Pilots who film indoors and close to people need a small FPV cinewhoop: a guarded quadcopter with 2 inch propellers that can touch a wall or a person and fly on. It carries a digital camera and a video transmitter that customers already know, and the batteries they already own. It flies in dry, dusty air up to 40 °C and is knocked often. It sells in the middle of its market, so cost matters, but less than the picture does.

The maker moulds and machines small parts and assembles its own circuit boards. It can't mould thin aerofoils, and it holds no carbon-fibre sheet.

The craft must accept:
- **Camera:** 19 wide, 19.6 high, 24 long, M2 threads in its sides, 160° lens in a 15 mm barrel.
- **Transmitter:** 34.5 × 34.5 × 15.3 mm, M2 on a 25.5 mm square, 17 W.
- **Battery:** 4S (14.8 V), 650 mAh, 75 g, XT30 connector, held by a 10 mm strap.

| Target | Value |
|---|---|
| Yearly volume | 10,000 |
| Length × width × height, without battery | at most 140 × 150 × 45 mm |
| Mass without battery | at most 130 g |
| Full thrust | 8 N |
| Flight time | at least 5 minutes |
| Camera tilt, set by hand | level to at least 20° up |
| Picture | no visible shake from the propellers, no part of the craft in view |
| Darkening filter | pulls off by hand with 5 to 10 N |
| Fall on its back, on whatever covers the camera | 50 N |
| Push when plugging in the battery | 30 N |

## Design

## What the thrust and the knocks ask

At the limits the craft weighs 130 + 75 = 205 g, or 2.0 N, so 8 N is four times its weight. Each rotor gives 2 N at full throttle and about 0.5 N in hover. The structure sees three other loads: 50 N on the camera's cover, 30 N down on the plug, and the battery pressing on its seat in a climb. At the finished 190 g that push is 0.075 × 8 / 0.19 = 3.2 N, so I design for 3.5 N.

## Fitting a 34.5 mm box between four rings

| Choice | Alternative | Why it loses |
|---|---|---|
| Motors hang under the arms, propellers below them | Propellers above a plate whose top is at 31 mm | 31 + 10.3 of motor + 5 of hub = 46.3 mm, over the 45 limit. Motors and arms would also stand in the fast air behind the discs |
| Transmitter turned 45° | Sides square to the craft | Its corners come about 24 mm from the rotor axes, inside the 26.9 throat. Clearing the rings takes a craft about 144 wide, 11 more |
| Rotors 74 apart across, 58 along | A 65 mm square | At the camera's pivot the rings would stand 6 mm from the centreline. The camera needs 9.5, so the nose would grow |
| Transmitter under the plate | On top | It takes the battery's place and lifts the battery 15 mm |

Turned, the transmitter's flat faces lie 29.4 from the rotor axes, against a ring radius of at most 28.9 there. Along the craft, duct mouths of 56.2 on a 58 spacing leave 1.8 mm, so front and rear rings share a wall. The width is 2 × (37 + 29.4) = 133 mm.

## Rotors and their motors

The propellers are 50.8 across in a throat of 53.8. That leaves a 1.5 mm tip gap, so the guard can give a little in a bump. They are bought, since we can't mould the blades.

A 6000 rpm/V motor gives 60 / (2π × 6000) = 1.59 mN·m per ampere. I estimate 11 mN·m for 2 N of thrust, still to be tested. That is 7 A, and the bought 1303 motor takes 9 A (14.3 mN·m) at its peak but only 4 A steadily, so full thrust is for bursts. Its shaft runs in two 1.5 × 4 × 2 ball bearings. Four M2×5 screws hold it, with 2.5 mm of thread in its foot.

## A flat plate on a moulded guard

The plate is the backbone. It is 2.5 mm phenolic laminate on five posts of the guard. Carbon would be stiffer and stronger, but we have none.

- **Arms:** each motor sits on two struts. The one from a rear motor to the tail narrows to 3.2. If it took all the thrust, 2 N × 27 mm over 3.2 × 2.5² / 6 gives 16 MPa.
- **Nose:** the cover's 50 N lands on two prongs, 3.1 mm behind the nose posts. At the posts the screw holes leave 3.0 of width, so 25 N × 3.1 over 3.0 × 2.5² / 6 gives 25 MPa.

The laminate bears roughly 100 MPa, but hard crashes go beyond these loads.

The guard is one moulding: rings, posts, legs, floor frame, chin and antenna sockets. Heat-set M2 inserts take the post screws.

## Keeping rotor shake out of the picture

The rotors turn at about 400 Hz in hover and 870 Hz at 52,000 rpm. The camera therefore hangs in a yoke on two hollow silicone dampers and a rear buffer. Stops limit the yoke to 0.3 mm up and 0.4 down. I estimate resonances from 40 to 280 Hz. The highest is too near the hover speed to isolate there: 1 / ((400 / 280)² − 1) = 96% of the shake gets through. Softer dampers must bring it down; how far they may sag before the yoke meets its stops has to be worked out.

Tilt is set by hand and clamped by two M2 screws. Camera and filter weigh about 12 g and see 42 m/s² at full thrust, so 0.5 N. Even at the filter, 17.4 mm out, that is 9 N·mm. Pulling the filter off asks more: 10 N along the lens, 2.3 mm below the pivot, is 23 N·mm. At a guessed friction of 0.2 on a 1.5 mm radius, 40 N of clamp per screw gives 24 N·mm, too close to count on. The PA6 arms also creep, so the tightening torque has to be worked out with that loss.

## One screw through board, spacers and transmitter

Four M2×18 screws run from the plate into the transmitter's lid. Between them the flight board floats on four silicone grommets. Two metal sleeves meet inside each grommet, so the screw clamps no rubber. Above the processor 2.5 mm stays free for the battery strap.

## Leads and aerials at the tail

The plug stands in a fork of the plate and in a soft holder, which also grips the capacitor and the receiver's aerial. Two 18 AWG leads feed the board. Each motor's three leads run under its arm, held by a bead of silicone so they can't sag into the blades. The video antennas push up into sockets in the guard, and their slack lies between the rear legs.

## Pieces, materials and processes

At 10,000 a year moulds and dies pay. The plate needs none.

| Piece | Material | Process and what it asks |
|---|---|---|
| Guard | PA6 | Injection moulded; slides open the leg windows, parting steps lean 3° or more; antenna sockets drilled |
| Top plate | Phenolic laminate | Routed; inside corners of 0.8 or more |
| Hood over the camera | Aluminium A380 | Die cast, tumbled, painted; side slides form the grooves |
| Camera yoke | PA6 | Injection moulded; slides make the arm ends |
| Nose bumpers, plug holder | TPU | Injection moulded; bores 0.2 tight |
| Dampers, buffer, grommets, filter liner | Silicone | Pressed; the buffer transfer moulded with a pull-in tail |
| Grip pad | EPDM | Pressed |
| Damper bushes | Brass C360 | Turned, knurled, tapped |
| Spacers and caps | Aluminium 7075-T6 | Turned |
| Filter frame | PC | Injection moulded |
| Flight board | FR4, eight layers | Placed and reflowed on a panel |

Motors, propellers, camera, transmitter, aerials, plug, capacitor, filter glass, inserts and screws are bought.

## Building the deck on its back

1. Set the inserts in the guard and push on the bumpers.
2. Fit pad and motors to the plate, and bond the motor leads.
3. Slide the hood in from the front and fit the camera on its yoke.
4. Lay in the flight board, slide in the tail holder, and solder the leads on the board's open underside.
5. Add the transmitter and drive the four long screws.
6. Lower the deck into the guard, drive five screws, and push the aerials home.
7. Test the motors' direction, then fit the propellers from below.

Five screws free the deck for service, once the video antennas are pushed down out of their sockets and the receiver's aerial is unclipped. Changing a motor also means taking off the transmitter, cutting the motor's bead and unsoldering three leads.

## Check against the brief

| Target | Verdict |
|---|---|
| Volume | To be tested on the first run; the processes suit it |
| Price | Not costed; parts, tooling and assembly have to be priced |
| 140 × 150 × 45 mm | Met: 123 × 133 × 38 |
| 130 g | Met: 115 g |
| 8 N thrust | To be tested, with the 30 A limit set; in bursts only, since 7 A is over the motor's steady 4 A |
| 5 minutes | To be tested; 0.65 Ah × 0.8 × 60 / 5.7 A estimated mean = 5.5 min |
| Tilt to 20° | Met: level to 25°, where chin and hood stop the filter |
| No shake, clear view | Shake: missed in hover until the dampers are softer. View: to be tested; check the corners of the first footage |
| Filter pull, 5 to 10 N | To be tested |
| 50 N on the cover | To be tested; 25 MPa in the prongs |
| 30 N on the plug | To be tested, see below |
| Air at 40 °C | To be tested, see below |
| Dusty air | Not shown; the bearings are shielded, but windings and flight board lie open. The board needs a protective coating, the motors a run in dust |
| Touching walls and people | Not shown; how far a bump bends the rings into the 1.5 mm tip gap must be calculated. The discs are open above and below, so fingers and hair call for a grille |
| Camera, transmitter, battery | Met: 19 mm between the yoke's arms, M2 on a 25.5 mm square, XT30, 11.8 mm slots for the 10 mm strap; their own threads, plug and strap are used |

The weak spots, all still open:

- The plate is much softer and weaker than carbon. Its struts and prongs must be sized for a hard crash, whose loads I haven't worked out.
- With the camera tilted fully up, the filter's lower edge stands 0.2 mm ahead of the chin, so it takes a head-on knock. The chin must reach further forward, or the hood stop the tilt nearer 20°.
- Four motors at 9 A plus 1.2 A for the transmitter would make 37 A, and the XT30 bears only 30 A for a minute. So the flight board reads the current and limits the throttle: it holds the total to 30 A, and to the plug's steady 15 A after a minute. Full thrust takes an estimated 4 × 7 + 1.2 = 29.2 A, so whether it fits has to be measured.
- The fork laps the plug's waist by 0.4 a side, and the plate's top bevel takes 0.3 of that. Much of the plugging force goes into the soft holder. The fork must lose that bevel, and the plug needs a hard ledge under it.
- The flight board relies on the rotors' draught. I estimate about 87 °C with it and about 210 °C at steady load in still air, so long bench runs are out. The transmitter's 17 W heats it even with the motors stopped, so a transistor on the board must be able to cut the transmitter's feed; it should conduct unless the processor opens it, which keeps the picture if the processor restarts in flight. The board must also read its own temperature and, on the ground, shut off motors and transmitter before the heat harms the battery above; that limit has to be tested in still air, and in hover, where a false cut means a fall.
- There is no fuse, main switch or reverse protection. The keyed plug is the only guard against wrong polarity. The red lead needs a fuse that opens on a short or a reversed battery; its rating has to be worked out, and one that blows in flight drops the craft.

I haven't yet put the fuse, the transmitter's transistor, the temperature limit, the softer dampers or the other changes named above into the model that follows. All of them hold up its release.

design.py (build123d, millimetres) builds the pieces and their assembly, and ends with product, the parts list, where each made piece names the folder of its shop programs. Part 1 of 2:

FILE: design.py
"""Guarded 2-inch pusher cinewhoop. The nose points to -y, the craft's left is +x, the feet stand on z = 0."""
from functools import cache
from math import acos, atan2, cos, degrees, hypot, pi, radians, sin, sqrt, tan

from build123d import *


# Rotors
MOTOR_X, MOTOR_Y = 37, 29
ROTORS = {  # name: side, end, hand (1 anticlockwise from above), direction of the first blade
    "front left": (1, -1, -1, 96),
    "front right": (-1, -1, 1, 95),
    "rear right": (-1, 1, -1, 95),
    "rear left": (1, 1, 1, 93),
}

# M2 fasteners
M2, M2_PITCH, M2_CLEAR, M2_TAP = 2, 0.4, 2.2, 1.6
BUTTON_D, BUTTON_H, BUTTON_KEY = 3.5, 1.4, 1.5
SINK_D = 4  # counterbore for a button head
INSERT_D, INSERT_L = 3, 4  # the catalogue's hole for a heat-set M2 insert; its knurl stands about 0.4 over that and is melted in
SOFT_GRIP = 0.2  # what a soft piece is tight on a hard one, across

# Top plate
PLATE_TOP, PLATE_T = 31, 2.5
PLATE_UNDER = PLATE_TOP - PLATE_T
STACK_PITCH = 25.5  # standard whoop board pattern, turned 45 degrees
STACK_R = STACK_PITCH / sqrt(2)
STACK = [(STACK_R, 0), (0, STACK_R), (-STACK_R, 0), (0, -STACK_R)]
MOTOR_PCD, MOTOR_RELIEF = 9, 4.2  # standard 9 mm motor foot
MOTOR_HOLES = [(MOTOR_PCD / 2, 0), (0, MOTOR_PCD / 2), (-MOTOR_PCD / 2, 0), (0, -MOTOR_PCD / 2)]
SIDE_POST, NOSE_POST, TAIL_POST = (26.6, 0), (14.5, -51.7), (0, 34.7)
HOOD_SCREW, BUFFER_AT = (13.7, -35.2), (0, -26.2)
BUFFER_SINK_D, BUFFER_SINK, BUFFER_HOLE = 2, 1.5, 1.2  # the buffer's head lies sunk in the plate
STACK_SINK, PLATE_BEVEL = 0.9, 0.3
STRAP_SLOT = (12.4, 14.8, 5.9)  # inner x, outer x and half length of the straight part, for a 10 mm strap
LOBE_R, LOBE_W, LOBE_ROOT = 7, 1.8, 3.5  # the motor pad's three lobes
INSIDE_R = 0.8
FORK_HALF = 4.7  # the tail fork stands in the waist of the battery plug
PLATE_NOSE = [(3.4, -29.4, 1), (12, -38, 1), (12, -59.2, 0.5), (13.2, -59.2, 0.8), (17.2, -52.6, 2), (17.2, -49.6, 2), (33, -33.8, 1.5)]
PLATE_WAIST = [(33.4, -22.4, 2), (25.8, -14.4, 2), (25.8, -3.6, 1), (29.2, -1.6, 1.5), (29.2, 0.8, 1.5), (21.8, 7.8, 2), (34.6, 21.6, 2)]
PLATE_TAIL = [(32.6, 30.8, 1.5), (8.8, 36.6, 2.5), (8.8, 45.4, 0.6), (6.4, 45.4, 0.6), (FORK_HALF, 43.6, 1), (FORK_HALF, 37.5, INSIDE_R)]
PLATE_WINDOWS = [  # left half; (x, y, corner radius)
    [(15.6, -9.6, 1), (15.6, -46, 1), (30, -31.4, 2.5), (30, -24.8, 2.5)],
    [(2.6, -19.6, 1), (2.6, -23.8, 1.5), (12.6, -33.8, INSIDE_R), (12.6, -9.6, INSIDE_R)],
    [(18, -5.4, INSIDE_R), (23.2, -10.6, INSIDE_R), (23.2, -0.4, INSIDE_R)],
    [(8.8, 0, 1), *((STRAP_SLOT[k], end * STRAP_SLOT[2], INSIDE_R) for k, end in ((0, -1), (1, -1), (1, 1), (0, 1)))],
    [(8.6, 33.4, 1.5), (8.6, 14.6, 2), (14.8, 8, 1.2), (31.6, 27.2, 1.4)],
    [(2.7, 18.2, 1.5), (5.9, 18.2, 1.5), (5.9, 33.8, 1.5), (2.7, 33.8, 1.5)],
]
EYE = [(3, 1.8), (7.6, 6.4), (7.6, 9.8), (3, 14.4)]  # half of one opening of the figure eight

# Grip pad
PAD_T, WAFFLE_PITCH, WAFFLE_GROOVE, WAFFLE_DEPTH = 1.3, 1.6, 0.4, 0.3
PAD_EDGE = [(7.8, 0), (11.7, 4.6), (11.7, 11), (4.2, 18.6), (1.4, 15.8)]

# Guard
RING_TOP, RING_SHOULDER, RING_UNDER = 17.5, 17, 12.5
THROAT_R, MOUTH_R, THROAT_TOP = 26.9, 28.1, 14.5
WAIST_X, BAY_X = 56, 23.8
BUMPER_AT, BUMPER_R = 58, 13
RING_LEVELS = [  # height, outer radius, radius toward the bay, reach of the bumper
    (RING_UNDER, 28, 28.9, 28.4),
    (RING_SHOULDER, 29.4, 28.8, 31.4),
    (RING_TOP, 29.1, 28.75, 31.1),
]
CHEEK_X, NOSE_Y = 10.2, -64.2
JAW = [  # x, front edge's y, its top z, its height, the back's y, its top z, its height
    (0, NOSE_Y, 12.2, 1.2, -61, 10.5, 1.2),
    (6.8, NOSE_Y, 12.2, 1.2, -61, 10.5, 1.2),
    (8.6, NOSE_Y, 12.4, 1.2, -59.6, 11.4, 1.6),
    (CHEEK_X + 0.1, -63.3, 12.9, 1.1, -58.6, 13.2, 2.1),
]
CHEEK = [  # x, front edge's y, its top z, its height, underside at the back
    (CHEEK_X - 0.15, -63.5, 12.9, 1.2, 10.6),
    (13, -62.1, 13.8, 1.2, 12),
    (16.5, -60.5, 15, 1.1, 12.7),
    (21, -59, 16.4, 1.1, 12.8),
    (25, -58.3, 17.1, 1.1, 12.9),
]
WAIST_WINDOW = {RING_UNDER: [(45.4, 0), (53.4, -4.4), (53.4, 4.4)], RING_TOP: [(43.6, 0), (54.3, -5.2), (54.3, 5.2)]}
FRONT_WINDOW = {RING_UNDER: [(17, -55.8), (23.4, -55.8), (19, -52.8)], RING_TOP: [(15.4, -57), (26.4, -57), (18.8, -52.2)]}
POST_R, POST_DRAFT, POST_CORE, TAIL_FOOT_R = 2.5, 1, 2.2, 3.1
SIDE_POST_ROWS = [(RING_SHOULDER - 0.2, 2.75, 2.6), (19, 2.7, 1), (21.5, 2.65, 0.35), (25, 2.58, 0.1), (PLATE_UNDER, POST_R, 0.02)]  # height, radius, flare
CORE_POCKETS = [  # outline, mouth and depth of each
    ([(11.5, -44), (11.5, -48.6), (14.4, -48.4)], RING_TOP, -3.6),
    ([(11.5, -53.4), (11.5, -56.6), (14.8, -56.2), (13.6, -54.2)], 10, 6.4),
    ([(29, -2), (33.5, -0.7), (33.5, 0.7), (29, 2)], RING_UNDER, 3.4),
    ([(39.5, -0.7), (43.6, -1.3), (43.6, 1.3), (39.5, 0.7)], RING_UNDER, 3),
]
FLOOR_T, FLOOR_OUT, FLOOR_BAR = 1.2, 34, 3  # the frame under the transmitter
LEG_FOOT_R = (29, 30.6)
FRONT_FOOT, REAR_FOOT = (-31.8, -26.6), (21.2, 24.8)
FRONT_LEG = [(-46.5, RING_UNDER), (FRONT_FOOT[0], 0), (FRONT_FOOT[1], 0), (-22.5, RING_UNDER)]
REAR_LEG = [(9, RING_UNDER), (REAR_FOOT[0], 0), (REAR_FOOT[1], 0), (28.6, RING_UNDER)]  # the microSD card passes ahead of its front strut
LEG_WINDOWS = [[(-43.8, 12.2), (-33, 3), (-36, 12.2)], [(12.3, 12.2), (21.8, 2.2), (25.2, 12.2)]]
SIDE_FOOT = [  # height, inner x, its half width, widest half width, outer x, its half width
    (0, 23.45, 2.7, 3.7, 25.7, 3),
    (4.5, 23.55, 2.9, 4, 27.2, 3.1),
    (RING_UNDER, BAY_X - 0.1, 3.3, 4.5, 27.4, 3.3),
]
CHIN_T, CHIN_Y, CHIN_TOP = 1.4, -61.5, 10.8
CHIN = [(0, FRONT_FOOT[0]), (0, CHIN_Y), (7.3, CHIN_Y), (6.8, -55.6), (7.4, -46), (6.4, FRONT_FOOT[0])]
CHIN_WINDOWS = [[(0, -35), (4.2, -35), (5, -46), (3.6, -52.5), (0, -52.5)], [(0, -55.5), (3.4, -55.5), (2.4, -59), (0, -59)]]
GUSSET = [(-50.4, 13, 17.8), (-52.6, 14.6, 21.6), (-57.6, 11.4, 17.6)]  # y, outer x, top
DECK_FRONT, DECK_UNDER = 31.4, 15
DECK = [(0, DECK_FRONT), (9.2, DECK_FRONT), (11.2, 42.6), (7, 43), (3, 40.4), (0, 40.4)]
POST_FLOORS = {SIDE_POST: RING_UNDER + 0.8, NOSE_POST: RING_UNDER + 1.4, TAIL_POST: DECK_UNDER + 1.4}
ANTENNA_AT, ANTENNA_BACK, ANTENNA_OUT = (10, 46, 19.5), 30, 10  # mouth of the socket, lean in degrees
ANTENNA_D, ANTENNA_UP, ANTENNA_DOWN, SOCKET_BORE = 2.2, 12.4, 16, 15
SOCKET_D = ANTENNA_D - SOFT_GRIP
SOCKET = [(8.4, 2.1, 0.2), (RING_SHOULDER, 2.3, 5.4), (ANTENNA_AT[2], 2.1, 0.6)]  # height, radius, reach toward the deck
SOCKET_CUP = [(15.8, 1.15, 3), (ANTENNA_AT[2], 1.25, 5.5)]

# Nose bumper, in its own frame: it hangs on a nose post from z = 0 and points along -y
EAR_TURN, EAR_WIDEST, COLLAR_R, COLLAR_H, CAP_H = 14, 1.5, 3.4, 6.8, 2
EAR = [(1.5, 2.9, 6.1, 0.9), (5.6, 2.3, 5.7, 0.9), (9.1, 1.45, 2.1, 0.3)]  # distance from the post, half width, depth, inset of the underside
PRONG_POCKET = [(1.35, -EAR[1][0]), (0.8, -8)]

# Hood
HOOD_TOP, HOOD_WALL, RAIL_T = 38, 1.1, 1.2
SHEET_PLAY, LEAD_IN = 0.4, 0.5  # a groove on the plate takes sheet of 2.7, with paint and scatter
HOOD_LEDGE = PLATE_TOP + SHEET_PLAY  # the side walls lap over the plate's prongs, which take a knock from above
HOOD_SECTION = [(6.5, HOOD_TOP), (11, 34.9), (12.65, HOOD_LEDGE + 0.5), (12.7, HOOD_LEDGE), (11.75, HOOD_LEDGE)]
HOOD_FRONT, HOOD_BACK, HOOD_SKIRT = -61, -31.5, -48.6
HOOD_PLAN = [(6.8, HOOD_FRONT, 1), (13, -54.5), (13, -40.8), (10.2, -39.6), (6.8, HOOD_BACK, 1)]
RAIL_UNDER, RAIL_IN, RAIL_OUT, RAIL_FRONT, HOOD_EAVE = PLATE_UNDER - RAIL_T, 11, 16.4, -48, 33.5
HOOD_PROFILE = [(HOOD_FRONT, HOOD_TOP), (HOOD_FRONT, HOOD_EAVE), (-56, HOOD_EAVE), (HOOD_SKIRT, PLATE_TOP), (RAIL_FRONT, PLATE_UNDER), (RAIL_FRONT, RAIL_UNDER), (HOOD_BACK, RAIL_UNDER), (HOOD_BACK, HOOD_TOP)]

# Camera, in its own frame: the pivot is the origin and the lens looks along -y
PIVOT, TILT = (0, -43.7, 22.3), 10
CAMERA_W, CAMERA_H, CAMERA_L, CAMERA_BACK, LENS_DROP = 19, 19.6, 24, 7.5, 2.3  # 19 mm class body, M2 side threads
LENS_D, CASE_FRONT = 15, -5.5
LENS_FRONT = CAMERA_BACK - CAMERA_L
FILTER_W, FILTER_CORNER, FILTER_L, GLASS_T, GLASS_RIM = 18.8, 2.2, 4.6, 0.7, 0.6
FILTER_FRONT, FILTER_BORE, FILTER_WINDOW = -17.4, 16.4, 14.4  # the lens stands 0.2 behind the glass, which keeps its field of 160 degrees clear
FILTER_SEAT = LENS_FRONT - FILTER_FRONT
LINER_T, LINER_RIBS, RIB_W, RIB_SQUEEZE, FILTER_LIP = 0.65, 6, 1, 0.15, 0.5
TILT_RANGE = [-10, 15]  # level to 25 degrees up, which is what chin and hood leave

# Dampers of 30 Shore A under the camera's yoke and the flight board
DAMPER_D, DAMPER_WALL, DAMPER_SQUEEZE, SLEEVE_D = 5.4, 0.6, 0.3, 2.8  # the squeeze is that of each barrel
DAMPER_HOLE = 4.2
BOARD_T, BOARD_BARREL, YOKE_BARREL = 1.2, 3.4, 2.5  # the barrels' fitted heights

# Camera yoke
YOKE_T, YOKE_FACET, ARM_T, ARM_R, ARM_SINK, ARM_ROOT = 3, 1.2, 3, 3, 0.5, HOOD_SCREW[1] - 2.4
YOKE_RISE, YOKE_DROP = 0.3, 0.4  # its travel to the stops
CUP_D, CUP_BORE = 7.8, 6.2
BUFFER_D, BUFFER_NECK, BUFFER_TAIL = 2.4, 1.4, 1.1
SPIGOT_D, SPIGOT_L, KNURL_BITE, BUSH_COLLAR, BUSH_COLLAR_T, BUSH_FLANGE, BUSH_FLANGE_T = 3, 1, 0.1, 4.1, 0.5, 7.2, 0.6
BUSH_L = BUSH_COLLAR_T + 2 * YOKE_BARREL + BOARD_T
YOKE_TOP, CUP_UNDER = RAIL_UNDER - YOKE_RISE, RAIL_UNDER - BUSH_L + YOKE_DROP
DAMPER_Z = RAIL_UNDER - BUSH_COLLAR_T - YOKE_BARREL - BOARD_T / 2

# Motor 1303, hanging under the plate: z = 0 is its mounting face
FOOT_T, TUBE_D, BEARING_D, BEARING_W, SHAFT_D = 2.5, 5.2, 4, 2, 1.5
TOOTH_W, YOKE_R, SHOE_T = 1, 3.5, 0.45  # the stator's laminations
STATOR_D, STATOR_H, STATOR_TOP, SLOTS, POLES = 13, 3, -4.3, 12, 14
BELL_D, BELL_TOP, BELL_UNDER, BELL_BORE, AIR_GAP = 16.6, -4, -8.5, 15.4, 0.2
PROP_SEAT = -10.3
BEARING_TOPS = (-0.8, BELL_UNDER + 0.4 + BEARING_W)
KV, VOLTS, STEADY_A, PEAK_A, LOADED_RPM = 6000, 14.8, 4, 9, 52000
LEAD_D, LEAD_PITCH, LEAD_V = 0.8, 0.9, -5.7  # its three leads side by side under the arm, in the board's axes
BOND_U, BOND_L, BOND_W, BOND_H = 31, 6, 3.4, 1.4  # the bead that holds them there

# Catalogue propeller 2 x 2 inch, z = 0 in the middle of its hub
PROP_D, BLADES, HUB_D, HUB_H, PROP_SCREWS = 50.8, 3, 9.4, 5, 5  # standard T-mount: 1.5 bore, two M2 5 apart; M2x6.5 end 0.7 short of the bearing tube
BLADE = [  # radius, trailing edge, leading edge, rise from one to the other, thickness, that of the trailing edge
    (2.6, -3.7, 3.4, 2.2, 2.4, 1.4),
    (4.6, -3.2, 3, 3.3, 1.8, 0.7),  # the root flares into the hub
    (7, -3.5, 3.4, 4.4, 1.4, 0.35),
    (11.5, -4.4, 4.1, 5, 1.1, 0.3),
    (16, -4.6, 3.7, 4.2, 0.95, 0.25),
    (21, -4.1, 2.9, 2.7, 0.8, 0.25),
    (25.8, -3.4, 2, 1.7, 0.65, 0.25),
]
AEROFOIL = [(1, 0, 0), (1, 0, 0.55), (0.7, 1.6, 0.72), (0.35, 1.2, 0.28), (0, 0, 0)]  # control points from the nose: share of the chord, of the camber and of the thickness
BLADE_CAMBER, BLADE_LIFT = 0.05, 0.4
PROP_Z = PLATE_UNDER + PROP_SEAT - HUB_H / 2

# Flight board and transmitter
BOARD_W, BOARD_EAR, BOARD_SLOT = 31.4, 16.6, 1.4
BOARD_UNDER = 23.2  # leaves 2.5 over the processor for the battery strap
SPACER_D, SLEEVE_BORE, SLEEVE_L = 4.6, 2.1, BOARD_BARREL + BOARD_T / 2
VIDEO_W, VIDEO_H, VIDEO_UNDER, VIDEO_R, VIDEO_INNER_PITCH = 34.5, 15.3, 1.5, 3, 20
VIDEO_TOP = VIDEO_UNDER + VIDEO_H
BOARD_MIDDLE = BOARD_UNDER + BOARD_T / 2
SPACER_FOOT, SPACER_CAP = BOARD_MIDDLE - SLEEVE_L - VIDEO_TOP, PLATE_UNDER - BOARD_MIDDLE - SLEEVE_L
COAX_U, COAX_V, COAX_NOTCH = 15.7, (4.6, 8.2), (3.4, 8.6)  # two U.FL sockets behind the rear left leg's window
LID_H, BASE_H, FIN_PITCH, FIN_SLOT, FIN_DEPTH = 3.6, 3, 1.5, 0.7, 1.2
CAP_D, CAP_L, CAP_AT, PIN_D, PIN_L, PIN_PITCH = 8, 8, (0, 23, 21), 0.6, 1.4, 3.5
CAP_PAD, BATTERY_PAD = (15.3, 9.4), (13, 7.7)  # in the board's axes, mirrored about its diagonal
CAP_HOLE, BATTERY_HOLE, MOTOR_HOLE = 0.8, 1.6, 0.8
MOTOR_PAD, MOTOR_PAD_PITCH, MOTOR_PAD_SHIFT = 14.5, 2.9, 5.2  # plated holes in a row, each outside its half bridge
MOTOR_ROWS = [[way * MOTOR_PAD_SHIFT + k * MOTOR_PAD_PITCH for k in (-1, 0, 1)] for way in (-1, 1, -1, 1)]  # edge by edge, each in line with its motor
USB_AT, BUTTON_AT = -5.75, 8  # on the board's diagonal, under the front and the rear opening of the figure eight
VIDEO_SOCKET, AERIAL_SOCKET = (-4.9, -12.6), (-12.9, -4.5)  # on the underside, in the board's axes

# Tail
PLUG_W, PLUG_T, PLUG_Y, PLUG_TOP, PLUG_L, PLUG_PITCH, PLUG_KEY = 10.2, 5.2, 40.9, 37, 11, 5, 1.2  # XT30
HOLDER_HALF, HOLDER_BACK, HOLDER_UNDER = 7.2, 46, 24.6
HOLDER_ARM_T, DIPOLE_AT, DIPOLE_D, DIPOLE_HALF = 2.2, (56.4, 14.4), 1.3, 27
CRADLE_L, CRADLE_WALL, CRADLE_BACK = 4.5, 1, CAP_AT[1] + CAP_L  # a ring that grips the capacitor
EYE_SLIT, EYE_OPENS = 0.8, -65  # the dipole snaps in from below and behind
HOLDER_ARM = [(42, 28), (42, HOLDER_UNDER), (49, 23.4, 1.5), (53.8, 14, 1), (56, 12, 1.5), (59, 13.4, 1.8), (52.8, 26.4, 2)]

UP = (Align.CENTER, Align.CENTER, Align.MIN)
DOWN = (Align.CENTER, Align.CENTER, Align.MAX)


# Sketch helpers

def polar(centre, r, angle):
    return centre[0] + r * cos(radians(angle)), centre[1] + r * sin(radians(angle))


def both_sides(half):
    """An outline that is symmetric about x = 0, from its left half."""
    return [*half, *((-p[0], *p[1:]) for p in reversed(half) if p[0])]


def mirrored(points):
    return [(-p[0], *p[1:]) for p in reversed(points)]


def contour(corners):
    """A polygon whose corners (x, y, radius) are rounded, as a chain of lines (a, b) and arcs (a, middle, b)."""
    bends = []
    for before, corner, after in zip([corners[-1], *corners], corners, [*corners[1:], corners[0]]):
        p, r = Vector(corner[:2]), corner[2] if len(corner) > 2 else 0
        u, v = (Vector(before[:2]) - p).normalized(), (Vector(after[:2]) - p).normalized()
        half = acos(u.dot(v)) / 2
        bends.append([p + u * (r / tan(half)), p + (u + v).normalized() * (r / sin(half) - r), p + v * (r / tan(half))] if r else [p])
    chain = []
    for bend, following in zip(bends, [*bends[1:], bends[0]]):
        chain += [bend] * (len(bend) == 3) + [[bend[-1], following[0]]]
    return [[(p.X, p.Y) for p in piece] for piece in chain]


def chain_face(chain, plane=Plane.XY):
    placed = [[plane.from_local_coords((*p, 0)) for p in piece] for piece in chain]
    return Face(Wire([Edge.make_line(*p) if len(p) == 2 else Edge.make_three_point_arc(*p) for p in placed]))


def shape(corners, plane=Plane.XY):
    return chain_face(contour(corners), plane)


def level(z):
    return Plane.XY.offset(z)


def station(y):
    """The plane across the craft at y, with x and z as its axes."""
    return Plane.XZ.offset(-y)


def side(x):
    """The plane along the craft at x, with y and z as its axes."""
    return Plane.YZ.offset(x)


def section(corners, at=(0, 0)):
    """A radial section (r, z) about the upright axis through at."""
    return shape(corners, Plane.XZ.shift_origin((0, 0, 0))).moved(Location(at))


def upright(at):
    return Axis((*at, 0), (0, 0, 1))


def octagon(width, corner, centre=0):
    a, b = width / 2, width / 2 - corner
    return both_sides([(b, centre - a), (a, centre - b), (a, centre + b), (b, centre + a)])


# Top plate

def lobes(end, angles):
    """The corners of a motor pad's lobes, with a hollow between each two."""
    corners = []
    for k, angle in enumerate(angles):
        turn = lambda x, y, r: (*polar(polar((MOTOR_X, end * MOTOR_Y), x, angle), y, angle + 90), r)
        corners += [turn(LOBE_ROOT, -LOBE_ROOT, 3)] * (k > 0) + [turn(LOBE_R, -LOBE_W, 1.2), turn(LOBE_R, LOBE_W, 1.2)]
    return corners


def eyes(r):
    return [[(x, end * y, r) for x, y in both_sides(EYE)][::end] for end in (1, -1)]


PLATE_OUTLINE = both_sides([*PLATE_NOSE, *lobes(-1, (-90, 0, 90)), *PLATE_WAIST, *lobes(1, (-90, 0, 90))[1:], *PLATE_TAIL])
PLATE_OPENINGS = [*PLATE_WINDOWS, *map(mirrored, PLATE_WINDOWS)]
MOTORS = [(s * MOTOR_X, e * MOTOR_Y) for s, e, _, _ in ROTORS.values()]
MOTOR_SCREWS = [(x + dx, y + dy) for x, y in MOTORS for dx, dy in MOTOR_HOLES]
POSTS = [*both_sides([SIDE_POST]), *both_sides([NOSE_POST]), TAIL_POST]
HOOD_SCREWS = both_sides([HOOD_SCREW])


def make_top_plate():
    with BuildPart() as plate:
        extrude(shape(PLATE_OUTLINE), PLATE_T, dir=(0, 0, 1))
        extrude([shape(window) for window in PLATE_OPENINGS], PLATE_T, dir=(0, 0, 1), mode=Mode.SUBTRACT)
        chamfer(plate.faces().sort_by(Axis.Z)[-1].edges(), PLATE_BEVEL)
        extrude([shape(eye) for eye in eyes(1)], PLATE_T, dir=(0, 0, 1), mode=Mode.SUBTRACT)
        with Locations(level(PLATE_T)):
            with Locations(*MOTOR_SCREWS, *POSTS, *HOOD_SCREWS):
                Hole(M2_CLEAR / 2)
            with Locations(*MOTORS):
                Hole(MOTOR_RELIEF / 2)
            with Locations(BUFFER_AT):
                CounterBoreHole(BUFFER_HOLE / 2, BUFFER_SINK_D / 2, BUFFER_SINK)
            with Locations(*STACK):
                CounterBoreHole(M2_CLEAR / 2, SINK_D / 2, STACK_SINK)
    return plate.part


def make_grip_pad():
    half = [*((x, -y) for x, y in reversed(PAD_EDGE[1:])), *PAD_EDGE]
    with BuildPart() as pad:
        extrude(shape([(x, y, 0.5) for x, y in both_sides(half)]), PAD_T, dir=(0, 0, 1))
        extrude([shape(eye) for eye in eyes(1)], PAD_T, dir=(0, 0, 1), mode=Mode.SUBTRACT)
        for angle in (45, -45):  # waffle
            with Locations(Location((0, 0, PAD_T), (0, 0, angle))):
                with GridLocations(WAFFLE_PITCH, 0, 22, 1):
                    Box(WAFFLE_GROOVE, 50, 2 * WAFFLE_DEPTH, mode=Mode.SUBTRACT)
    return pad.part


# Guard

FRONT, REAR = (MOTOR_X, -MOTOR_Y), (MOTOR_X, MOTOR_Y)
WEB_R = ((WAIST_X - MOTOR_X) ** 2 + MOTOR_Y**2 - RING_LEVELS[1][1] ** 2) / (2 * (RING_LEVELS[1][1] - WAIST_X + MOTOR_X))
RING_FRONT = -MOTOR_Y - RING_LEVELS[1][1]


def ring_outline(z, outer, bay, bumper):
    """Round the two left rings at height z: along the bay, the nose, both bumpers and the waist."""
    arc = lambda centre, r, a, b: [polar(centre, r, t) for t in (a, (a + b) / 2, b)]
    web = (WAIST_X + WEB_R, 0)
    touch = degrees(atan2(MOTOR_Y, web[0] - MOTOR_X))
    flank = degrees(acos((outer - BUMPER_R) / (bumper - BUMPER_R)))
    draft = 0.1 * (z < RING_SHOULDER)
    corner, cheek = (degrees(acos((x - draft - MOTOR_X) / bay)) for x in (BAY_X, CHEEK_X))
    curves = [
        arc(REAR, bay, 172, 360 - corner),
        arc(FRONT, bay, corner, 360 - cheek),
        [(CHEEK_X - draft, -MOTOR_Y - outer)],
        arc(FRONT, outer, -90, -BUMPER_AT - flank),
        arc(polar(FRONT, bumper - BUMPER_R, -BUMPER_AT), BUMPER_R, -BUMPER_AT - flank, -BUMPER_AT + flank),
        arc(FRONT, outer, -BUMPER_AT + flank, touch),
        arc(web, hypot(web[0] - MOTOR_X, MOTOR_Y) - outer, 180 + touch, 180 - touch),
        arc(REAR, outer, -touch, BUMPER_AT - flank),
        arc(polar(REAR, bumper - BUMPER_R, BUMPER_AT), BUMPER_R, BUMPER_AT - flank, BUMPER_AT + flank),
        arc(REAR, outer, BUMPER_AT + flank, 166),
    ]
    chain = []
    for curve, following in zip(curves, [*curves[1:], curves[0]]):
        gap = (Vector(curve[-1]) - Vector(following[0])).length > 1e-6
        chain += [curve] * (len(curve) == 3) + [[curve[-1], following[0]]] * gap
    return chain_face(chain, level(z))


def duct(centre):
    """Radial section of the air's way through a ring: a bell mouth over a short throat."""
    lip, throat = (MOUTH_R, RING_TOP), (THROAT_R + 0.05, THROAT_TOP)
    low, high = (THROAT_R, RING_UNDER), (MOUTH_R + 0.25, PLATE_UNDER + 1)
    chain = [[(0, low[1]), low], [low, throat], [throat, (THROAT_R + 0.4, 16.2), lip], [lip, high], [high, (0, high[1])], [(0, high[1]), (0, low[1])]]
    return chain_face(chain, Plane.XZ).moved(Location(centre))


def post_r(z, top=POST_R):
    return top + (PLATE_UNDER - z) * tan(radians(POST_DRAFT))


def nose_post(flare=0.3):
    """Radial section, flared at the root."""
    root = post_r(RING_TOP)
    return section([(0, RING_SHOULDER), (root + flare, RING_SHOULDER), (root + flare, RING_TOP), (root, RING_TOP + flare, 2 * flare), (POST_R, PLATE_UNDER), (0, PLATE_UNDER)], NOSE_POST)


def tail_post():
    """Radial section. The plug holder sits on its step, and the plate on its top."""
    step = [(post_r(RING_SHOULDER, TAIL_FOOT_R), RING_SHOULDER), (TAIL_FOOT_R, HOLDER_UNDER), (post_r(HOLDER_UNDER), HOLDER_UNDER)]
    return section([(0, RING_SHOULDER), *step, (POST_R, PLATE_UNDER), (0, PLATE_UNDER)], TAIL_POST)


def post_seat(height, at=(0, 0), top=0):
    """Radial section of the bore in a soft piece that is pushed on a post, with its lead-in."""
    r, low = post_r(PLATE_UNDER - height) - SOFT_GRIP / 2, top - height
    return section([(0, low), (r + 0.2, low), (r, low + 0.4), (POST_R - SOFT_GRIP / 2, top), (0, top)], at)


def side_post_section(z, r, flare):
    """The side post flares outward into the wall between the rings."""
    return Face(Wire(Edge.make_ellipse(r + flare, r + flare / 3, level(z).shift_origin((SIDE_POST[0] + flare, 0, z)))))


def post_bore(at):
    """The insert's tapered seat, with the core pin that runs on under it."""
    top, seat, floor = PLATE_UNDER, PLATE_UNDER - INSERT_L, POST_FLOORS[at]
    return section([(0, floor), (POST_CORE / 2, floor), (POST_CORE / 2 + 0.13, seat), (INSERT_D / 2 - 0.05, seat), (INSERT_D / 2, top), (0, top)], at)


def leg_window(corners):
    """Two sections of the tapered slide that opens a leg's window."""
    y, z = (sum(p[i] for p in corners) / 3 for i in (0, 1))
    return [shape([(y + (a - y) * grow, z + (b - z) * grow, 0.4) for a, b in corners], side(x)) for x, grow in ((5, 0.96), (23, 1.03))]


def chin_z(y):
    """The top of the chin, which ramps from the front feet up to the nose."""
    return CHIN_T + (CHIN_TOP - CHIN_T) * (y - FRONT_FOOT[0]) / (CHIN_Y - FRONT_FOOT[0])


def cheek_section(x, y, top, edge, under):
    """A cheek falls from the rings' front edge to the nose."""
    back = RING_FRONT + 0.9
    heel = (back + 0.2 + 1.2 * (under < RING_UNDER), RING_SHOULDER)
    return shape([(back - 0.3, RING_TOP - 0.02), (y + 0.15, top), (y, top - edge / 2), (y + 0.15, top - edge), (back + 1.2, under), heel], side(x))


def jaw_section(x, y, top, edge, back, back_top, depth):
    """The lip under the lens, which sweeps from the chin up into a cheek."""
    return shape([(back, back_top), (y + 0.15, top), (y, top - edge / 2), (y + 0.15, top - edge), (back, back_top - depth)], side(x))


def gusset_section(y, outer, top):
    inner = CHEEK_X + 0.15
    return shape([(inner, RING_SHOULDER), (outer, RING_SHOULDER), (outer - 0.6, top), (inner + 0.25, top)], station(y))


def foot_section(z, inner, a, b, outer, c):
    return shape([(inner, -a), (inner + 0.9, -b), (outer, -c), (outer, c), (inner + 0.9, b), (inner, a)], level(z))


def sloped(corners, height):
    return Face(Wire.make_polygon([(x, y, height(y)) for x, y in corners]))


ANTENNA_WAY = Vector(sin(radians(ANTENNA_OUT)), cos(radians(ANTENNA_OUT)) * sin(radians(ANTENNA_BACK)), cos(radians(ANTENNA_OUT)) * cos(radians(ANTENNA_BACK)))


def antenna_plane(hand):
    return Plane((hand * ANTENNA_AT[0], *ANTENNA_AT[1:]), z_dir=(hand * ANTENNA_WAY.X, ANTENNA_WAY.Y, ANTENNA_WAY.Z))


def socket_section(z, r, reach):
    """An oval round the antenna at height z, drawn out toward the deck."""
    at = Vector(ANTENNA_AT) + ANTENNA_WAY * ((z - ANTENNA_AT[2]) / ANTENNA_WAY.Z)
    way = degrees(atan2(ANTENNA_WAY.Y, ANTENNA_WAY.X))
    a, b = polar((at.X, at.Y), 0.4, way), polar((at.X, at.Y), -reach, way)
    rear, front = [polar(a, r, way + t) for t in (-90, 0, 90)], [polar(b, r, way + t) for t in (90, 180, 270)]
    return chain_face([rear, [rear[2], front[0]], front, [front[2], rear[0]]], level(z))


def make_leg(centre, profile):
    """A piece of the duct's wall, carried down to a foot."""
    with BuildPart() as leg:
        wall = [(LEG_FOOT_R[0], 0), (LEG_FOOT_R[1], 0), (RING_LEVELS[0][2], RING_UNDER), (THROAT_R, RING_UNDER)]
        revolve(section(wall, centre), upright(centre))
        if centre == FRONT:  # the strut widens under the corner of the nose
            extrude(shape([(CHEEK_X - 0.1, -39.6), (CHEEK_X - 0.1, -47), (15.5, -47), (11.4, -39.6)], level(RING_UNDER)), 8, dir=(0, 0, -1))
        extrude(shape(profile, side(0)), BAY_X, dir=(1, 0, 0), mode=Mode.INTERSECT)
    return leg.part


@cache
def make_guard_moulding():
    with BuildPart() as guard:
        loft([ring_outline(*row) for row in RING_LEVELS], ruled=True)
        for window in (WAIST_WINDOW, FRONT_WINDOW):
            loft([shape([(x, y, 0.3) for x, y in corners], level(z)) for z, corners in window.items()], mode=Mode.SUBTRACT)
        # Posts
        loft([side_post_section(*row) for row in SIDE_POST_ROWS])
        revolve(nose_post(), upright(NOSE_POST))
        loft([gusset_section(*row) for row in GUSSET], ruled=True)
        for centre in (FRONT, REAR):
            revolve(duct(centre), upright(centre), mode=Mode.SUBTRACT)
        # Legs, side foot and floor
        add([make_leg(FRONT, FRONT_LEG), make_leg(REAR, REAR_LEG)])
        for corners in LEG_WINDOWS:
            loft(leg_window(corners), mode=Mode.SUBTRACT)
        loft([foot_section(*row) for row in SIDE_FOOT], ruled=True)
        tip, bar = FLOOR_OUT / sqrt(2), FLOOR_BAR * sqrt(2)
        for corners in (
            [(0, -tip), (tip, 0), (0, tip), (0, tip - bar), (tip - bar, 0), (0, bar - tip)],
            [(0, -2.4), (BAY_X, -2.4), (BAY_X, 2.4), (0, 2.4)],
            [(0, REAR_FOOT[0]), (8, REAR_FOOT[0]), (7.4, REAR_FOOT[1]), (0, REAR_FOOT[1])],
            [(0, FRONT_FOOT[0]), (7.2, FRONT_FOOT[0]), (7.2, FRONT_FOOT[1]), (2.5, FRONT_FOOT[1]), (2.5, 3 - tip), (0, 3 - tip)],
        ):
            extrude(shape(corners), FLOOR_T, dir=(0, 0, 1))
        # Chin and cheek
        extrude(sloped(CHIN, chin_z), CHIN_T, dir=(0, 0, -1))
        extrude([sloped(window, chin_z) for window in CHIN_WINDOWS], CHIN_T, dir=(0, 0, -1), mode=Mode.SUBTRACT)
        loft([cheek_section(*row) for row in CHEEK])
        loft([jaw_section(*row) for row in JAW], ruled=True)
        # Tail deck and antenna socket
        extrude(shape(DECK, level(DECK_UNDER)), RING_TOP - 0.1 - DECK_UNDER, dir=(0, 0, 1))
        loft([socket_section(*row) for row in SOCKET], ruled=True)
        loft([socket_section(*row) for row in SOCKET_CUP], ruled=True, mode=Mode.SUBTRACT)
        # Cores that keep the walls even
        for at in (SIDE_POST, NOSE_POST):
            revolve(post_bore(at), upright(at), mode=Mode.SUBTRACT)
        for corners, z, depth in CORE_POCKETS:
            extrude(shape([(x, y, 0.5) for x, y in corners], level(z)), abs(depth), dir=(0, 0, depth), taper=1.5, mode=Mode.SUBTRACT)
        mirror(about=Plane.YZ)
        revolve(tail_post(), upright(TAIL_POST))
        revolve(post_bore(TAIL_POST), upright(TAIL_POST), mode=Mode.SUBTRACT)
    return guard.part


def make_guard():
    with BuildPart() as guard:
        add(make_guard_moulding())
        with Locations(antenna_plane(1), antenna_plane(-1)):
            Cylinder(SOCKET_D / 2, 2 * SOCKET_BORE, mode=Mode.SUBTRACT)
    return guard.part


# Nose

def ear_section(along, half, depth, inset):
    return shape(both_sides([(half - inset, -depth), (half, -EAR_WIDEST), (half - 0.1, 0)]), station(-along))


def make_nose_bumper():
    """A collar on the post, and an ear beside the lens. Its cap takes the tip of the plate's prong, which keeps it from turning."""
    with BuildPart() as bumper:
        revolve(section([(0, -COLLAR_H), (COLLAR_R - 0.1, -COLLAR_H), (COLLAR_R, -EAR_WIDEST), (COLLAR_R - 0.05, 0), (0, 0)]), Axis.Z)
        loft([ear_section(*row) for row in EAR], ruled=True)
        outside = [(half - 0.1, -along) for along, half, _, _ in EAR[1:]]
        extrude(shape([*both_sides(outside), *both_sides(PRONG_POCKET)[::-1]]), CAP_H, dir=(0, 0, 1), taper=1)
        revolve(post_seat(COLLAR_H), Axis.Z, mode=Mode.SUBTRACT)
    return bumper.part


def hood_section(inset):
    (x0, z0), (x1, z1), *ledge, (x2, z2) = HOOD_SECTION
    return [(x0 - 0.3 * inset, z0 - inset, 0.8), (x1 - 0.85 * inset, z1 - 0.55 * inset, 0.8), *ledge * (not inset), (x2 - inset, z2), (x2 + 0.05 - inset * 0.85, RAIL_UNDER)]


def make_hood():
    with BuildPart() as hood:
        wall = [*both_sides(hood_section(0)[::-1]), *both_sides(hood_section(HOOD_WALL)[::-1])[::-1]]
        extrude(shape(wall, station(HOOD_FRONT)), HOOD_BACK - HOOD_FRONT, dir=(0, 1, 0))
        extrude(shape(HOOD_PROFILE, side(-RAIL_OUT)), 2 * RAIL_OUT, dir=(1, 0, 0), mode=Mode.INTERSECT)
        extrude(shape(both_sides(HOOD_PLAN), level(RAIL_UNDER)), HOOD_TOP - RAIL_UNDER, dir=(0, 0, 1), taper=1.5, mode=Mode.INTERSECT)
        # A rail under each prong of the plate, with the seat for a bush and a stop over the yoke's arm
        rail = [(RAIL_IN, RAIL_FRONT), (RAIL_OUT, RAIL_FRONT, 1), (RAIL_OUT, HOOD_BACK, 1), (RAIL_IN, HOOD_BACK, 1)]
        extrude([shape(corners, level(RAIL_UNDER)) for corners in (rail, mirrored(rail))], RAIL_T, dir=(0, 0, 1))
        stop = [(x, PIVOT[1] + y, 0.4) for x, y in ((RAIL_IN, -0.8), (RAIL_IN + 2, -0.8), (RAIL_IN + 2, 1.2), (RAIL_IN, 1.2))]
        extrude([shape(corners, level(RAIL_UNDER)) for corners in (stop, mirrored(stop))], RAIL_UNDER - PIVOT[2] - ARM_R - YOKE_RISE, dir=(0, 0, -1), taper=3)
        with Locations([(*at, PLATE_UNDER) for at in HOOD_SCREWS]):
            Cylinder((SPIGOT_D - KNURL_BITE) / 2, RAIL_T, align=DOWN, mode=Mode.SUBTRACT)
        # Lead-in for the prongs, on the rails and under the ledges
        for hand in (1, -1):
            for x, y, z, run, rise in ((RAIL_IN, HOOD_BACK, PLATE_UNDER, 1, -LEAD_IN / 2), (HOOD_SECTION[-1][0], HOOD_PLAN[3][1], HOOD_LEDGE, 2.5, LEAD_IN)):
                wedge = [(y - run, z), (y, z), (y, z + rise)]
                extrude(shape(wedge, side(hand * x)), RAIL_OUT - x, dir=(hand, 0, 0), mode=Mode.SUBTRACT)
    return hood.part


YOKE_PLAN = [(2.2, BUFFER_AT[1] + 2.6), polar(HOOD_SCREW, CUP_D / 2 - 0.5, 55), HOOD_SCREW, (CAMERA_W / 2 + 0.1, ARM_ROOT), (CAMERA_W / 2 + 0.1, -32.8, 0.5), (6.5, -31.4, 1)]
YOKE_ARM = [(ARM_ROOT + 1.2, YOKE_TOP), (ARM_ROOT - 1.6, YOKE_TOP), (PIVOT[1] + 1.8, PIVOT[2] + ARM_R), (PIVOT[1] - ARM_R, PIVOT[2] + ARM_R, ARM_R - 0.1), (PIVOT[1] - ARM_R, PIVOT[2] - ARM_R, ARM_R - 0.1), (ARM_ROOT - 3.2, PIVOT[2] - ARM_R, 1), (ARM_ROOT - 1.8, CUP_UNDER), (ARM_ROOT + 1.2, CUP_UNDER)]


def cup_section(at):
    """Radial section of the cup round a damper. Its rims are the stops, against the rail above and the bush's flange below."""
    r, widest = CUP_D / 2, YOKE_TOP - YOKE_FACET
    return section([(0, CUP_UNDER), (r - 0.1, CUP_UNDER), (r, widest), (r - 0.05, YOKE_TOP), (0, YOKE_TOP)], at)


def cup_bore(at):
    """Radial section: a web in the middle carries the damper's neck."""
    r, under, top = CUP_BORE / 2, DAMPER_Z - BOARD_T / 2, DAMPER_Z + BOARD_T / 2
    return section([(0, 0), (r, 0), (r, under), (DAMPER_HOLE / 2, under), (DAMPER_HOLE / 2, top), (r, top), (r, PLATE_TOP), (0, PLATE_TOP)], at)


def make_camera_yoke():
    with BuildPart() as yoke:
        extrude(shape(both_sides(YOKE_PLAN), level(YOKE_TOP)), YOKE_T, dir=(0, 0, -1))
        chamfer(yoke.edges().group_by(Axis.Z)[-1].sort_by(SortBy.LENGTH)[-2:], YOKE_FACET)
        for hand, at in zip((1, -1), HOOD_SCREWS):
            extrude(shape(YOKE_ARM, side(hand * CAMERA_W / 2)), ARM_T, dir=(hand, 0, 0))
            revolve(cup_section(at), upright(at))
            revolve(cup_bore(at), upright(at), mode=Mode.SUBTRACT)
            with Locations(Plane((hand * (CAMERA_W / 2 + ARM_T), *PIVOT[1:]), z_dir=(hand, 0, 0))):
                CounterBoreHole(M2_CLEAR / 2, SINK_D / 2, ARM_SINK, ARM_T)
        with Locations((*BUFFER_AT, YOKE_TOP)):
            Hole(BUFFER_NECK / 2)
    return yoke.part


def damper_profile(barrel):
    """Outside and inside (r, z) of a damper as moulded: a hollow barrel each side of a neck at z = 0.
    Its ends grip the sleeve and are squeezed between the flanges; its neck floats clear of the sleeve."""
    r, bore, neck = DAMPER_D / 2, (SLEEVE_D - SOFT_GRIP / 2) / 2, (DAMPER_HOLE + SOFT_GRIP / 2) / 2
    groove, end = (BOARD_T - SOFT_GRIP) / 2, BOARD_T / 2 + barrel + DAMPER_SQUEEZE
    outside = [(neck, groove), (r, groove), (r, end - 1.1, 1.2), (bore + DAMPER_WALL, end)]
    inside = [(neck - 0.5, groove + 0.3), (r - DAMPER_WALL, groove + 0.8, 0.4), (r - DAMPER_WALL, end - 1.3, 0.6), (bore, end - 0.3), (bore, end)]
    return [[*((p[0], -p[1], *p[2:]) for p in reversed(half)), *half] for half in (outside, inside)]


def make_damper(barrel):
    outside, inside = damper_profile(barrel)
    with BuildPart() as damper:
        revolve(section([*outside, *reversed(inside)]), Axis.Z)
    return damper.part


def make_yoke_damper():
    return make_damper(YOKE_BARREL)


def make_yoke_buffer():
    """z = 0 is the yoke's top. A barb holds it in the yoke and a head in the plate; the moulded tail that pulls it up through both is snipped off."""
    body, neck, stem, head = BUFFER_D / 2, (BUFFER_NECK + SOFT_GRIP) / 2, (BUFFER_HOLE + SOFT_GRIP) / 2, BUFFER_SINK_D / 2
    gap, grip = PLATE_UNDER - YOKE_TOP, SOFT_GRIP / 2
    barb, seat = grip - YOKE_T, gap + PLATE_T - BUFFER_SINK - grip
    with BuildPart() as buffer:
        revolve(section([
            (0, barb - 1.5), (0.5, barb - 1.5), (neck + 0.5, barb - 0.5), (neck + 0.5, barb), (neck, barb), (neck, 0), (body, 0), (body, gap),
            (stem, gap), (stem, seat), (head, seat), (head, seat + 0.5), (BUFFER_TAIL / 2, seat + 1.1), (0, seat + 1.1),
        ]), Axis.Z)
    return buffer.part


def make_damper_bush():
    """z = 0 is the collar's face under the hood's rail. The knurled spigot is pressed into the rail, so the bush stands still while its screw is driven."""
    with BuildPart() as bush:
        revolve(section([
            (0, SPIGOT_L), (SPIGOT_D / 2 - 0.2, SPIGOT_L), (SPIGOT_D / 2, SPIGOT_L - 0.2), (SPIGOT_D / 2, 0), (BUSH_COLLAR / 2, 0), (BUSH_COLLAR / 2, -BUSH_COLLAR_T),
            (SLEEVE_D / 2, -BUSH_COLLAR_T), (SLEEVE_D / 2, -BUSH_L), (BUSH_FLANGE / 2, -BUSH_L), (BUSH_FLANGE / 2, -BUSH_L - BUSH_FLANGE_T), (0, -BUSH_L - BUSH_FLANGE_T),
        ]), Axis.Z)
        Hole(M2 / 2)
    return bush.part


LENS_AXIS = Axis((0, 0, -LENS_DROP), (0, 1, 0))
CAMERA_HOLES = [(0, 0), (0, -2 * LENS_DROP)]


def lens_section(corners):
    return shape(corners, level(-LENS_DROP))


def make_camera_case():
    w, h, back = CAMERA_W / 2 - 0.4, CAMERA_H / 2, CAMERA_BACK - 1.6
    box = lambda w, h, c, y: shape(both_sides([(w - c, -LENS_DROP - h), (w, c - LENS_DROP - h), (w, h - c - LENS_DROP), (w - c, h - LENS_DROP)]), station(y))
    with BuildPart() as case:
        loft([box(w, h, 1.2, back), box(w, h, 1.2, -2.6), box(w - 1.2, h - 1.8, 3.6, CASE_FRONT)], ruled=True)
        with BuildSketch(side(0)):
            with Locations((0, -LENS_DROP)):
                SlotCenterToCenter(2 * LENS_DROP, 4.6, rotation=90)
        extrude(amount=CAMERA_W / 2, both=True)
        extrude(box(w - 1.1, h - 1, 1, back), 3.4, dir=(0, -1, 0), mode=Mode.SUBTRACT)
        revolve(lens_section([(0, CASE_FRONT), (6, CASE_FRONT), (6, back), (0, back)]), LENS_AXIS, mode=Mode.SUBTRACT)
        for hand in (1, -1):
            with BuildSketch(side(hand * CAMERA_W / 2)):
                with Locations(*CAMERA_HOLES):
                    Circle(M2 / 2)
            extrude(amount=-hand * 3, mode=Mode.SUBTRACT)
    return case.part


def make_camera_back():
    with BuildPart() as back:
        with BuildSketch(station(CAMERA_BACK)):
            with Locations((0, -LENS_DROP)):
                RectangleRounded(CAMERA_W - 2.4, CAMERA_H - 1.4, 1)
            with Locations((0, -7.5)):
                Circle(1.1, mode=Mode.SUBTRACT)  # way out for the cable
        extrude(amount=1.6)
    return back.part


def make_sensor_board():
    with BuildPart() as board:
        with Locations((0, 2.5, -LENS_DROP)):
            Box(15.6, 1, 16, align=(Align.CENTER, Align.MIN, Align.CENTER))
            Box(8.8, 1.2, 7, align=(Align.CENTER, Align.MAX, Align.CENTER))  # 1/1.8 inch sensor
            with Locations((0, 1, -5.2)):
                Box(10, 1.2, 2.6, align=(Align.CENTER, Align.MIN, Align.CENTER))  # micro-coaxial socket
    return board.part


def make_lens():
    r = LENS_D / 2
    with BuildPart() as lens:
        revolve(lens_section([(0, -1), (6, -1), (6, CASE_FRONT), (r, CASE_FRONT), (r, LENS_FRONT), (r - 1, LENS_FRONT), (r - 1, LENS_FRONT + 0.8), (0, LENS_FRONT + 0.1)]), LENS_AXIS)
        for y in (-8.4, -11.2):  # seams of the barrel
            revolve(lens_section([(r - 0.2, y), (r, y - 0.2), (r, y + 0.2)]), LENS_AXIS, mode=Mode.SUBTRACT)
    return lens.part


def make_filter_frame():
    """z = 0 is the front; the lens enters from +z. The liner lies captive between the glass and a lip at the back."""
    with BuildPart() as frame:
        extrude(shape(octagon(FILTER_W, FILTER_CORNER)), FILTER_L, dir=(0, 0, 1), taper=1)
        extrude(shape(octagon(FILTER_W - 2 * GLASS_RIM, FILTER_CORNER - 0.3)), GLASS_T, dir=(0, 0, 1), mode=Mode.SUBTRACT)
        r, lip = FILTER_BORE / 2, FILTER_L - FILTER_LIP
        revolve(section([(0, 0), (r + 0.06, 0), (r, lip), (r - FILTER_LIP, lip), (r - FILTER_LIP + 0.2, FILTER_L), (0, FILTER_L)]), Axis.Z, mode=Mode.SUBTRACT)
    return frame.part

def make_filter_liner():
    """In the frame's axes. The lens's rim butts on its shoulder, and only its ribs touch the barrel, so that 5 to 10 N pull the filter off."""
    outer, crest, back = (FILTER_BORE + SOFT_GRIP) / 2, LENS_D / 2 - RIB_SQUEEZE, FILTER_L - FILTER_LIP
    inner, window = outer - LINER_T, FILTER_WINDOW / 2
    with BuildPart() as liner:
        revolve(section([(window, GLASS_T), (outer, GLASS_T), (outer, back), (inner, back), (inner, FILTER_SEAT), (window, FILTER_SEAT)]), Axis.Z)
        rib = revolve(section([(crest, FILTER_SEAT), (inner, FILTER_SEAT), (inner, back), (crest, back - 0.6)]), Axis.Z, degrees(RIB_W / crest), mode=Mode.PRIVATE)
        with PolarLocations(0, LINER_RIBS):
            add(rib)
    return liner.part


def make_filter_glass():
    with BuildPart() as glass:
        extrude(shape(octagon(FILTER_W - 2 * GLASS_RIM - 0.2, FILTER_CORNER - 0.3)), GLASS_T, dir=(0, 0, 1))
    return glass.part


# Motor

def make_motor_foot():
    with BuildPart() as foot:
        with BuildSketch():
            Circle(4.2)
            for angle in (0, 90):
                SlotCenterToCenter(MOTOR_PCD, 3.8, rotation=angle)
        extrude(amount=-FOOT_T)
        Cylinder(TUBE_D / 2, -BELL_UNDER - 0.4, align=DOWN)
        with Locations(*MOTOR_HOLES):
            Hole(M2 / 2)
        Hole(BEARING_D / 2 - 0.4)
        for z in BEARING_TOPS:
            with Locations((0, 0, z)):
                Cylinder(BEARING_D / 2, BEARING_W, align=DOWN, mode=Mode.SUBTRACT)
        Cylinder(BEARING_D / 2, -BEARING_TOPS[0], align=DOWN, mode=Mode.SUBTRACT)
    return foot.part


def make_motor_bearing():  # 681X-ZZ
    with BuildPart() as bearing:
        Cylinder(BEARING_D / 2, BEARING_W, align=DOWN)
        Hole(SHAFT_D / 2 + 0.01)
    return bearing.part


def make_stator_core():
    with BuildPart() as core:
        with BuildSketch(level(STATOR_TOP)):
            Circle(STATOR_D / 2)
            Circle(STATOR_D / 2 - SHOE_T, mode=Mode.SUBTRACT)
            with PolarLocations(STATOR_D / 2, SLOTS, 180 / SLOTS):
                Rectangle(2, 0.7, mode=Mode.SUBTRACT)
            Circle(YOKE_R)
            with PolarLocations(YOKE_R - 0.2, SLOTS):
                Rectangle(STATOR_D / 2 - YOKE_R, TOOTH_W, align=(Align.MIN, Align.CENTER))
            Circle(TUBE_D / 2, mode=Mode.SUBTRACT)
        extrude(amount=-STATOR_H)
    return core.part


def make_stator_winding():
    middle = STATOR_TOP - STATOR_H / 2
    with BuildPart() as winding:
        for r, width in ((YOKE_R + 0.1, 1.7), (STATOR_D / 2 - SHOE_T - 0.2, 2.6)):
            with BuildSketch(side(r)):
                with Locations((0, middle)):
                    RectangleRounded(width, STATOR_H + 1.6, 0.5)
        coil = loft(mode=Mode.PRIVATE)
        with PolarLocations(0, SLOTS):
            add(coil)
            with Locations((STATOR_D / 4, 0, middle)):
                Box(STATOR_D / 2, TOOTH_W, STATOR_H, mode=Mode.SUBTRACT)
        with Locations((0, 0, STATOR_TOP)):  # the links from coil to coil
            Cylinder(YOKE_R + 0.3, 0.5, align=UP)
            Cylinder(YOKE_R - 0.3, 0.5, align=UP, mode=Mode.SUBTRACT)
    return winding.part


def make_motor_bell():
    r, bore = BELL_D / 2, BELL_BORE / 2
    with BuildPart() as bell:
        revolve(section([(SHAFT_D / 2, PROP_SEAT), (4.2, PROP_SEAT), (r - 0.6, BELL_UNDER - 0.6), (r, BELL_UNDER), (r, BELL_TOP - 0.7), (r - 0.3, BELL_TOP - 0.7), (r - 0.3, BELL_TOP), (bore, BELL_TOP), (bore, BELL_UNDER + 0.2), (6.2, BELL_UNDER - 0.2), (3.8, BELL_UNDER - 0.1), (3.7, BELL_UNDER + 0.2), (1.2, BELL_UNDER + 0.2), (1.1, BELL_UNDER + 0.35), (SHAFT_D / 2, BELL_UNDER + 0.35)]), Axis.Z)
        with BuildSketch(level(PROP_SEAT)):  # cooling windows
            with PolarLocations(5.9, 6, 30):
                RectangleRounded(2.6, 4, 0.8)
        extrude(amount=2.4, mode=Mode.SUBTRACT)
        with GridLocations(PROP_SCREWS, 0, 2, 1):
            Hole(M2 / 2)
    return bell.part


def make_bell_ring():
    r = BELL_D / 2
    with BuildPart() as ring:
        revolve(section([(r - 0.3, BELL_TOP - 0.7), (r, BELL_TOP - 0.7), (r, BELL_TOP - 0.25), (r - 0.3, BELL_TOP)]), Axis.Z)
    return ring.part


def make_magnet():
    with BuildPart() as magnet:
        r = STATOR_D / 2 + AIR_GAP
        arc = section([(r, STATOR_TOP + 0.1), (BELL_BORE / 2, STATOR_TOP + 0.1), (BELL_BORE / 2, STATOR_TOP - STATOR_H - 0.1), (r, STATOR_TOP - STATOR_H - 0.1)])
        revolve(arc, Axis.Z, 0.85 * 360 / POLES)
    return magnet.part


def make_motor_shaft():
    """With the washer and clip that hold it over the upper bearing."""
    with BuildPart() as shaft:
        with Locations((0, 0, 0.4)):
            Cylinder(SHAFT_D / 2, 0.4 - PROP_SEAT + HUB_H - 0.4, align=DOWN)
        with Locations((0, 0, BEARING_TOPS[0] + 0.05)):
            Cylinder(1.4, 0.6, align=UP)
    return shaft.part


def make_lead_bond():
    """A bead of adhesive over a motor's leads, which keeps them off the bell and out of the propeller. z = 0 is the plate's underside."""
    with BuildPart() as bond:
        with BuildSketch(side(0)):
            Ellipse(BOND_W / 2, BOND_H)
            Rectangle(BOND_W, BOND_H, align=(Align.CENTER, Align.MAX), mode=Mode.INTERSECT)
            with Locations((0, -LEAD_PITCH / 2)):
                with GridLocations(LEAD_PITCH, 0, 3, 1):
                    Circle(LEAD_D / 2, mode=Mode.SUBTRACT)
        extrude(amount=BOND_L / 2, both=True)
    return bond.part


# Propeller

def blade_curve(row, hand, way):
    """Control points of a section's back (1), camber line (0) or face (-1), from the round nose to the trailing edge."""
    _, trailing, leading, rise, thickness, edge = row
    chord = leading - trailing
    height = lambda share, camber: BLADE_LIFT + rise * (share - 0.5) + BLADE_CAMBER * chord * (camber - 0.5)
    return [(hand * (trailing + chord * share), height(share, camber) + way * (thickness * half + edge * (1 - share) ** 2 / 2)) for share, camber, half in AEROFOIL]


def blade_section(row, hand):
    back, face = (Edge.make_bezier(*((row[0], *p) for p in blade_curve(row, hand, way))) for way in (1, -1))
    return Face(Wire([back, Edge.make_line(back @ 1, face @ 1), face]))


@cache
def make_propeller(hand):
    r = HUB_D / 2
    with BuildPart() as propeller:
        blade = loft([blade_section(row, hand) for row in BLADE], mode=Mode.PRIVATE)
        with PolarLocations(0, BLADES):
            add(blade)
        Cylinder(PROP_D / 2, 10, mode=Mode.INTERSECT)
        revolve(section([(0, -HUB_H / 2), (r - 0.06, -HUB_H / 2), (r, 0), (r - 0.06, HUB_H / 2), (0, HUB_H / 2)]), Axis.Z)
        with Locations((0, 0, HUB_H / 2)):
            CounterSinkHole(SHAFT_D / 2 + 0.02, SHAFT_D / 2 + 0.3, counter_sink_angle=90)  # centres the hub on the shaft
            with GridLocations(PROP_SCREWS, 0, 2, 1):
                Hole(M2_CLEAR / 2)
    return propeller.part


def make_propeller_cw():
    return make_propeller(-1)


def make_propeller_ccw():
    return make_propeller(1)


# Electronics

def board_outline():
    """Square with an ear at each corner, slit open to its grommet's hole."""
    edge, hole = BOARD_W / 2, STACK_PITCH / 2
    slit, reach = BOARD_SLOT / sqrt(2), sqrt((DAMPER_HOLE / 2) ** 2 - (BOARD_SLOT / 2) ** 2) / sqrt(2)
    ear = [(edge, 7), (BOARD_EAR, 8), (BOARD_EAR, 14), (15.4 + slit / 2, 15.4 - slit / 2), (hole + reach + slit / 2, hole + reach - slit / 2)]
    back, other = (hole - DAMPER_HOLE / 2 / sqrt(2),) * 2, [(y, x) for x, y in reversed(ear)]
    quarter = [*zip(ear, ear[1:]), (ear[-1], back, other[0]), *zip(other, other[1:]), (other[-1], (-ear[0][1], edge))]
    return [[polar(polar((0, 0), x, angle), y, angle + 90) for x, y in piece] for angle in (0, 90, 180, 270) for piece in quarter]


def off_board(u, v, z):
    return [(u - v) / sqrt(2), (u + v) / sqrt(2), z]


def make_flight_board():
    with BuildPart() as board:
        extrude(chain_face(board_outline()), BOARD_T, dir=(0, 0, 1))
        for (u, v), d in ((CAP_PAD, CAP_HOLE), (BATTERY_PAD, BATTERY_HOLE)):
            with Locations((u, v), (v, u)):
                Hole(d / 2)
        for quarter, rows in enumerate(MOTOR_ROWS):
            with Locations(Rot(0, 0, 90 * quarter)):
                with Locations([(MOTOR_PAD, v) for v in rows]):
                    Hole(MOTOR_HOLE / 2)
    return board.part


def make_board_grommet():
    return make_damper(BOARD_BARREL)


def make_sleeve(flange):
    """z = 0 is the sleeve's end. Two meet inside each grommet, so the screw clamps no rubber, and plate and transmitter bear on wide faces."""
    with BuildPart() as sleeve:
        Cylinder(SLEEVE_D / 2, SLEEVE_L, align=DOWN)
        with Locations((0, 0, -SLEEVE_L)):
            Cylinder(SPACER_D / 2, flange, align=DOWN)
        Hole(SLEEVE_BORE / 2)
    return sleeve.part


def make_spacer():
    return make_sleeve(SPACER_FOOT)


def make_spacer_cap():
    return make_sleeve(SPACER_CAP)


def square(pitch):
    return [(x * pitch / 2, y * pitch / 2) for x in (1, -1) for y in (1, -1)]
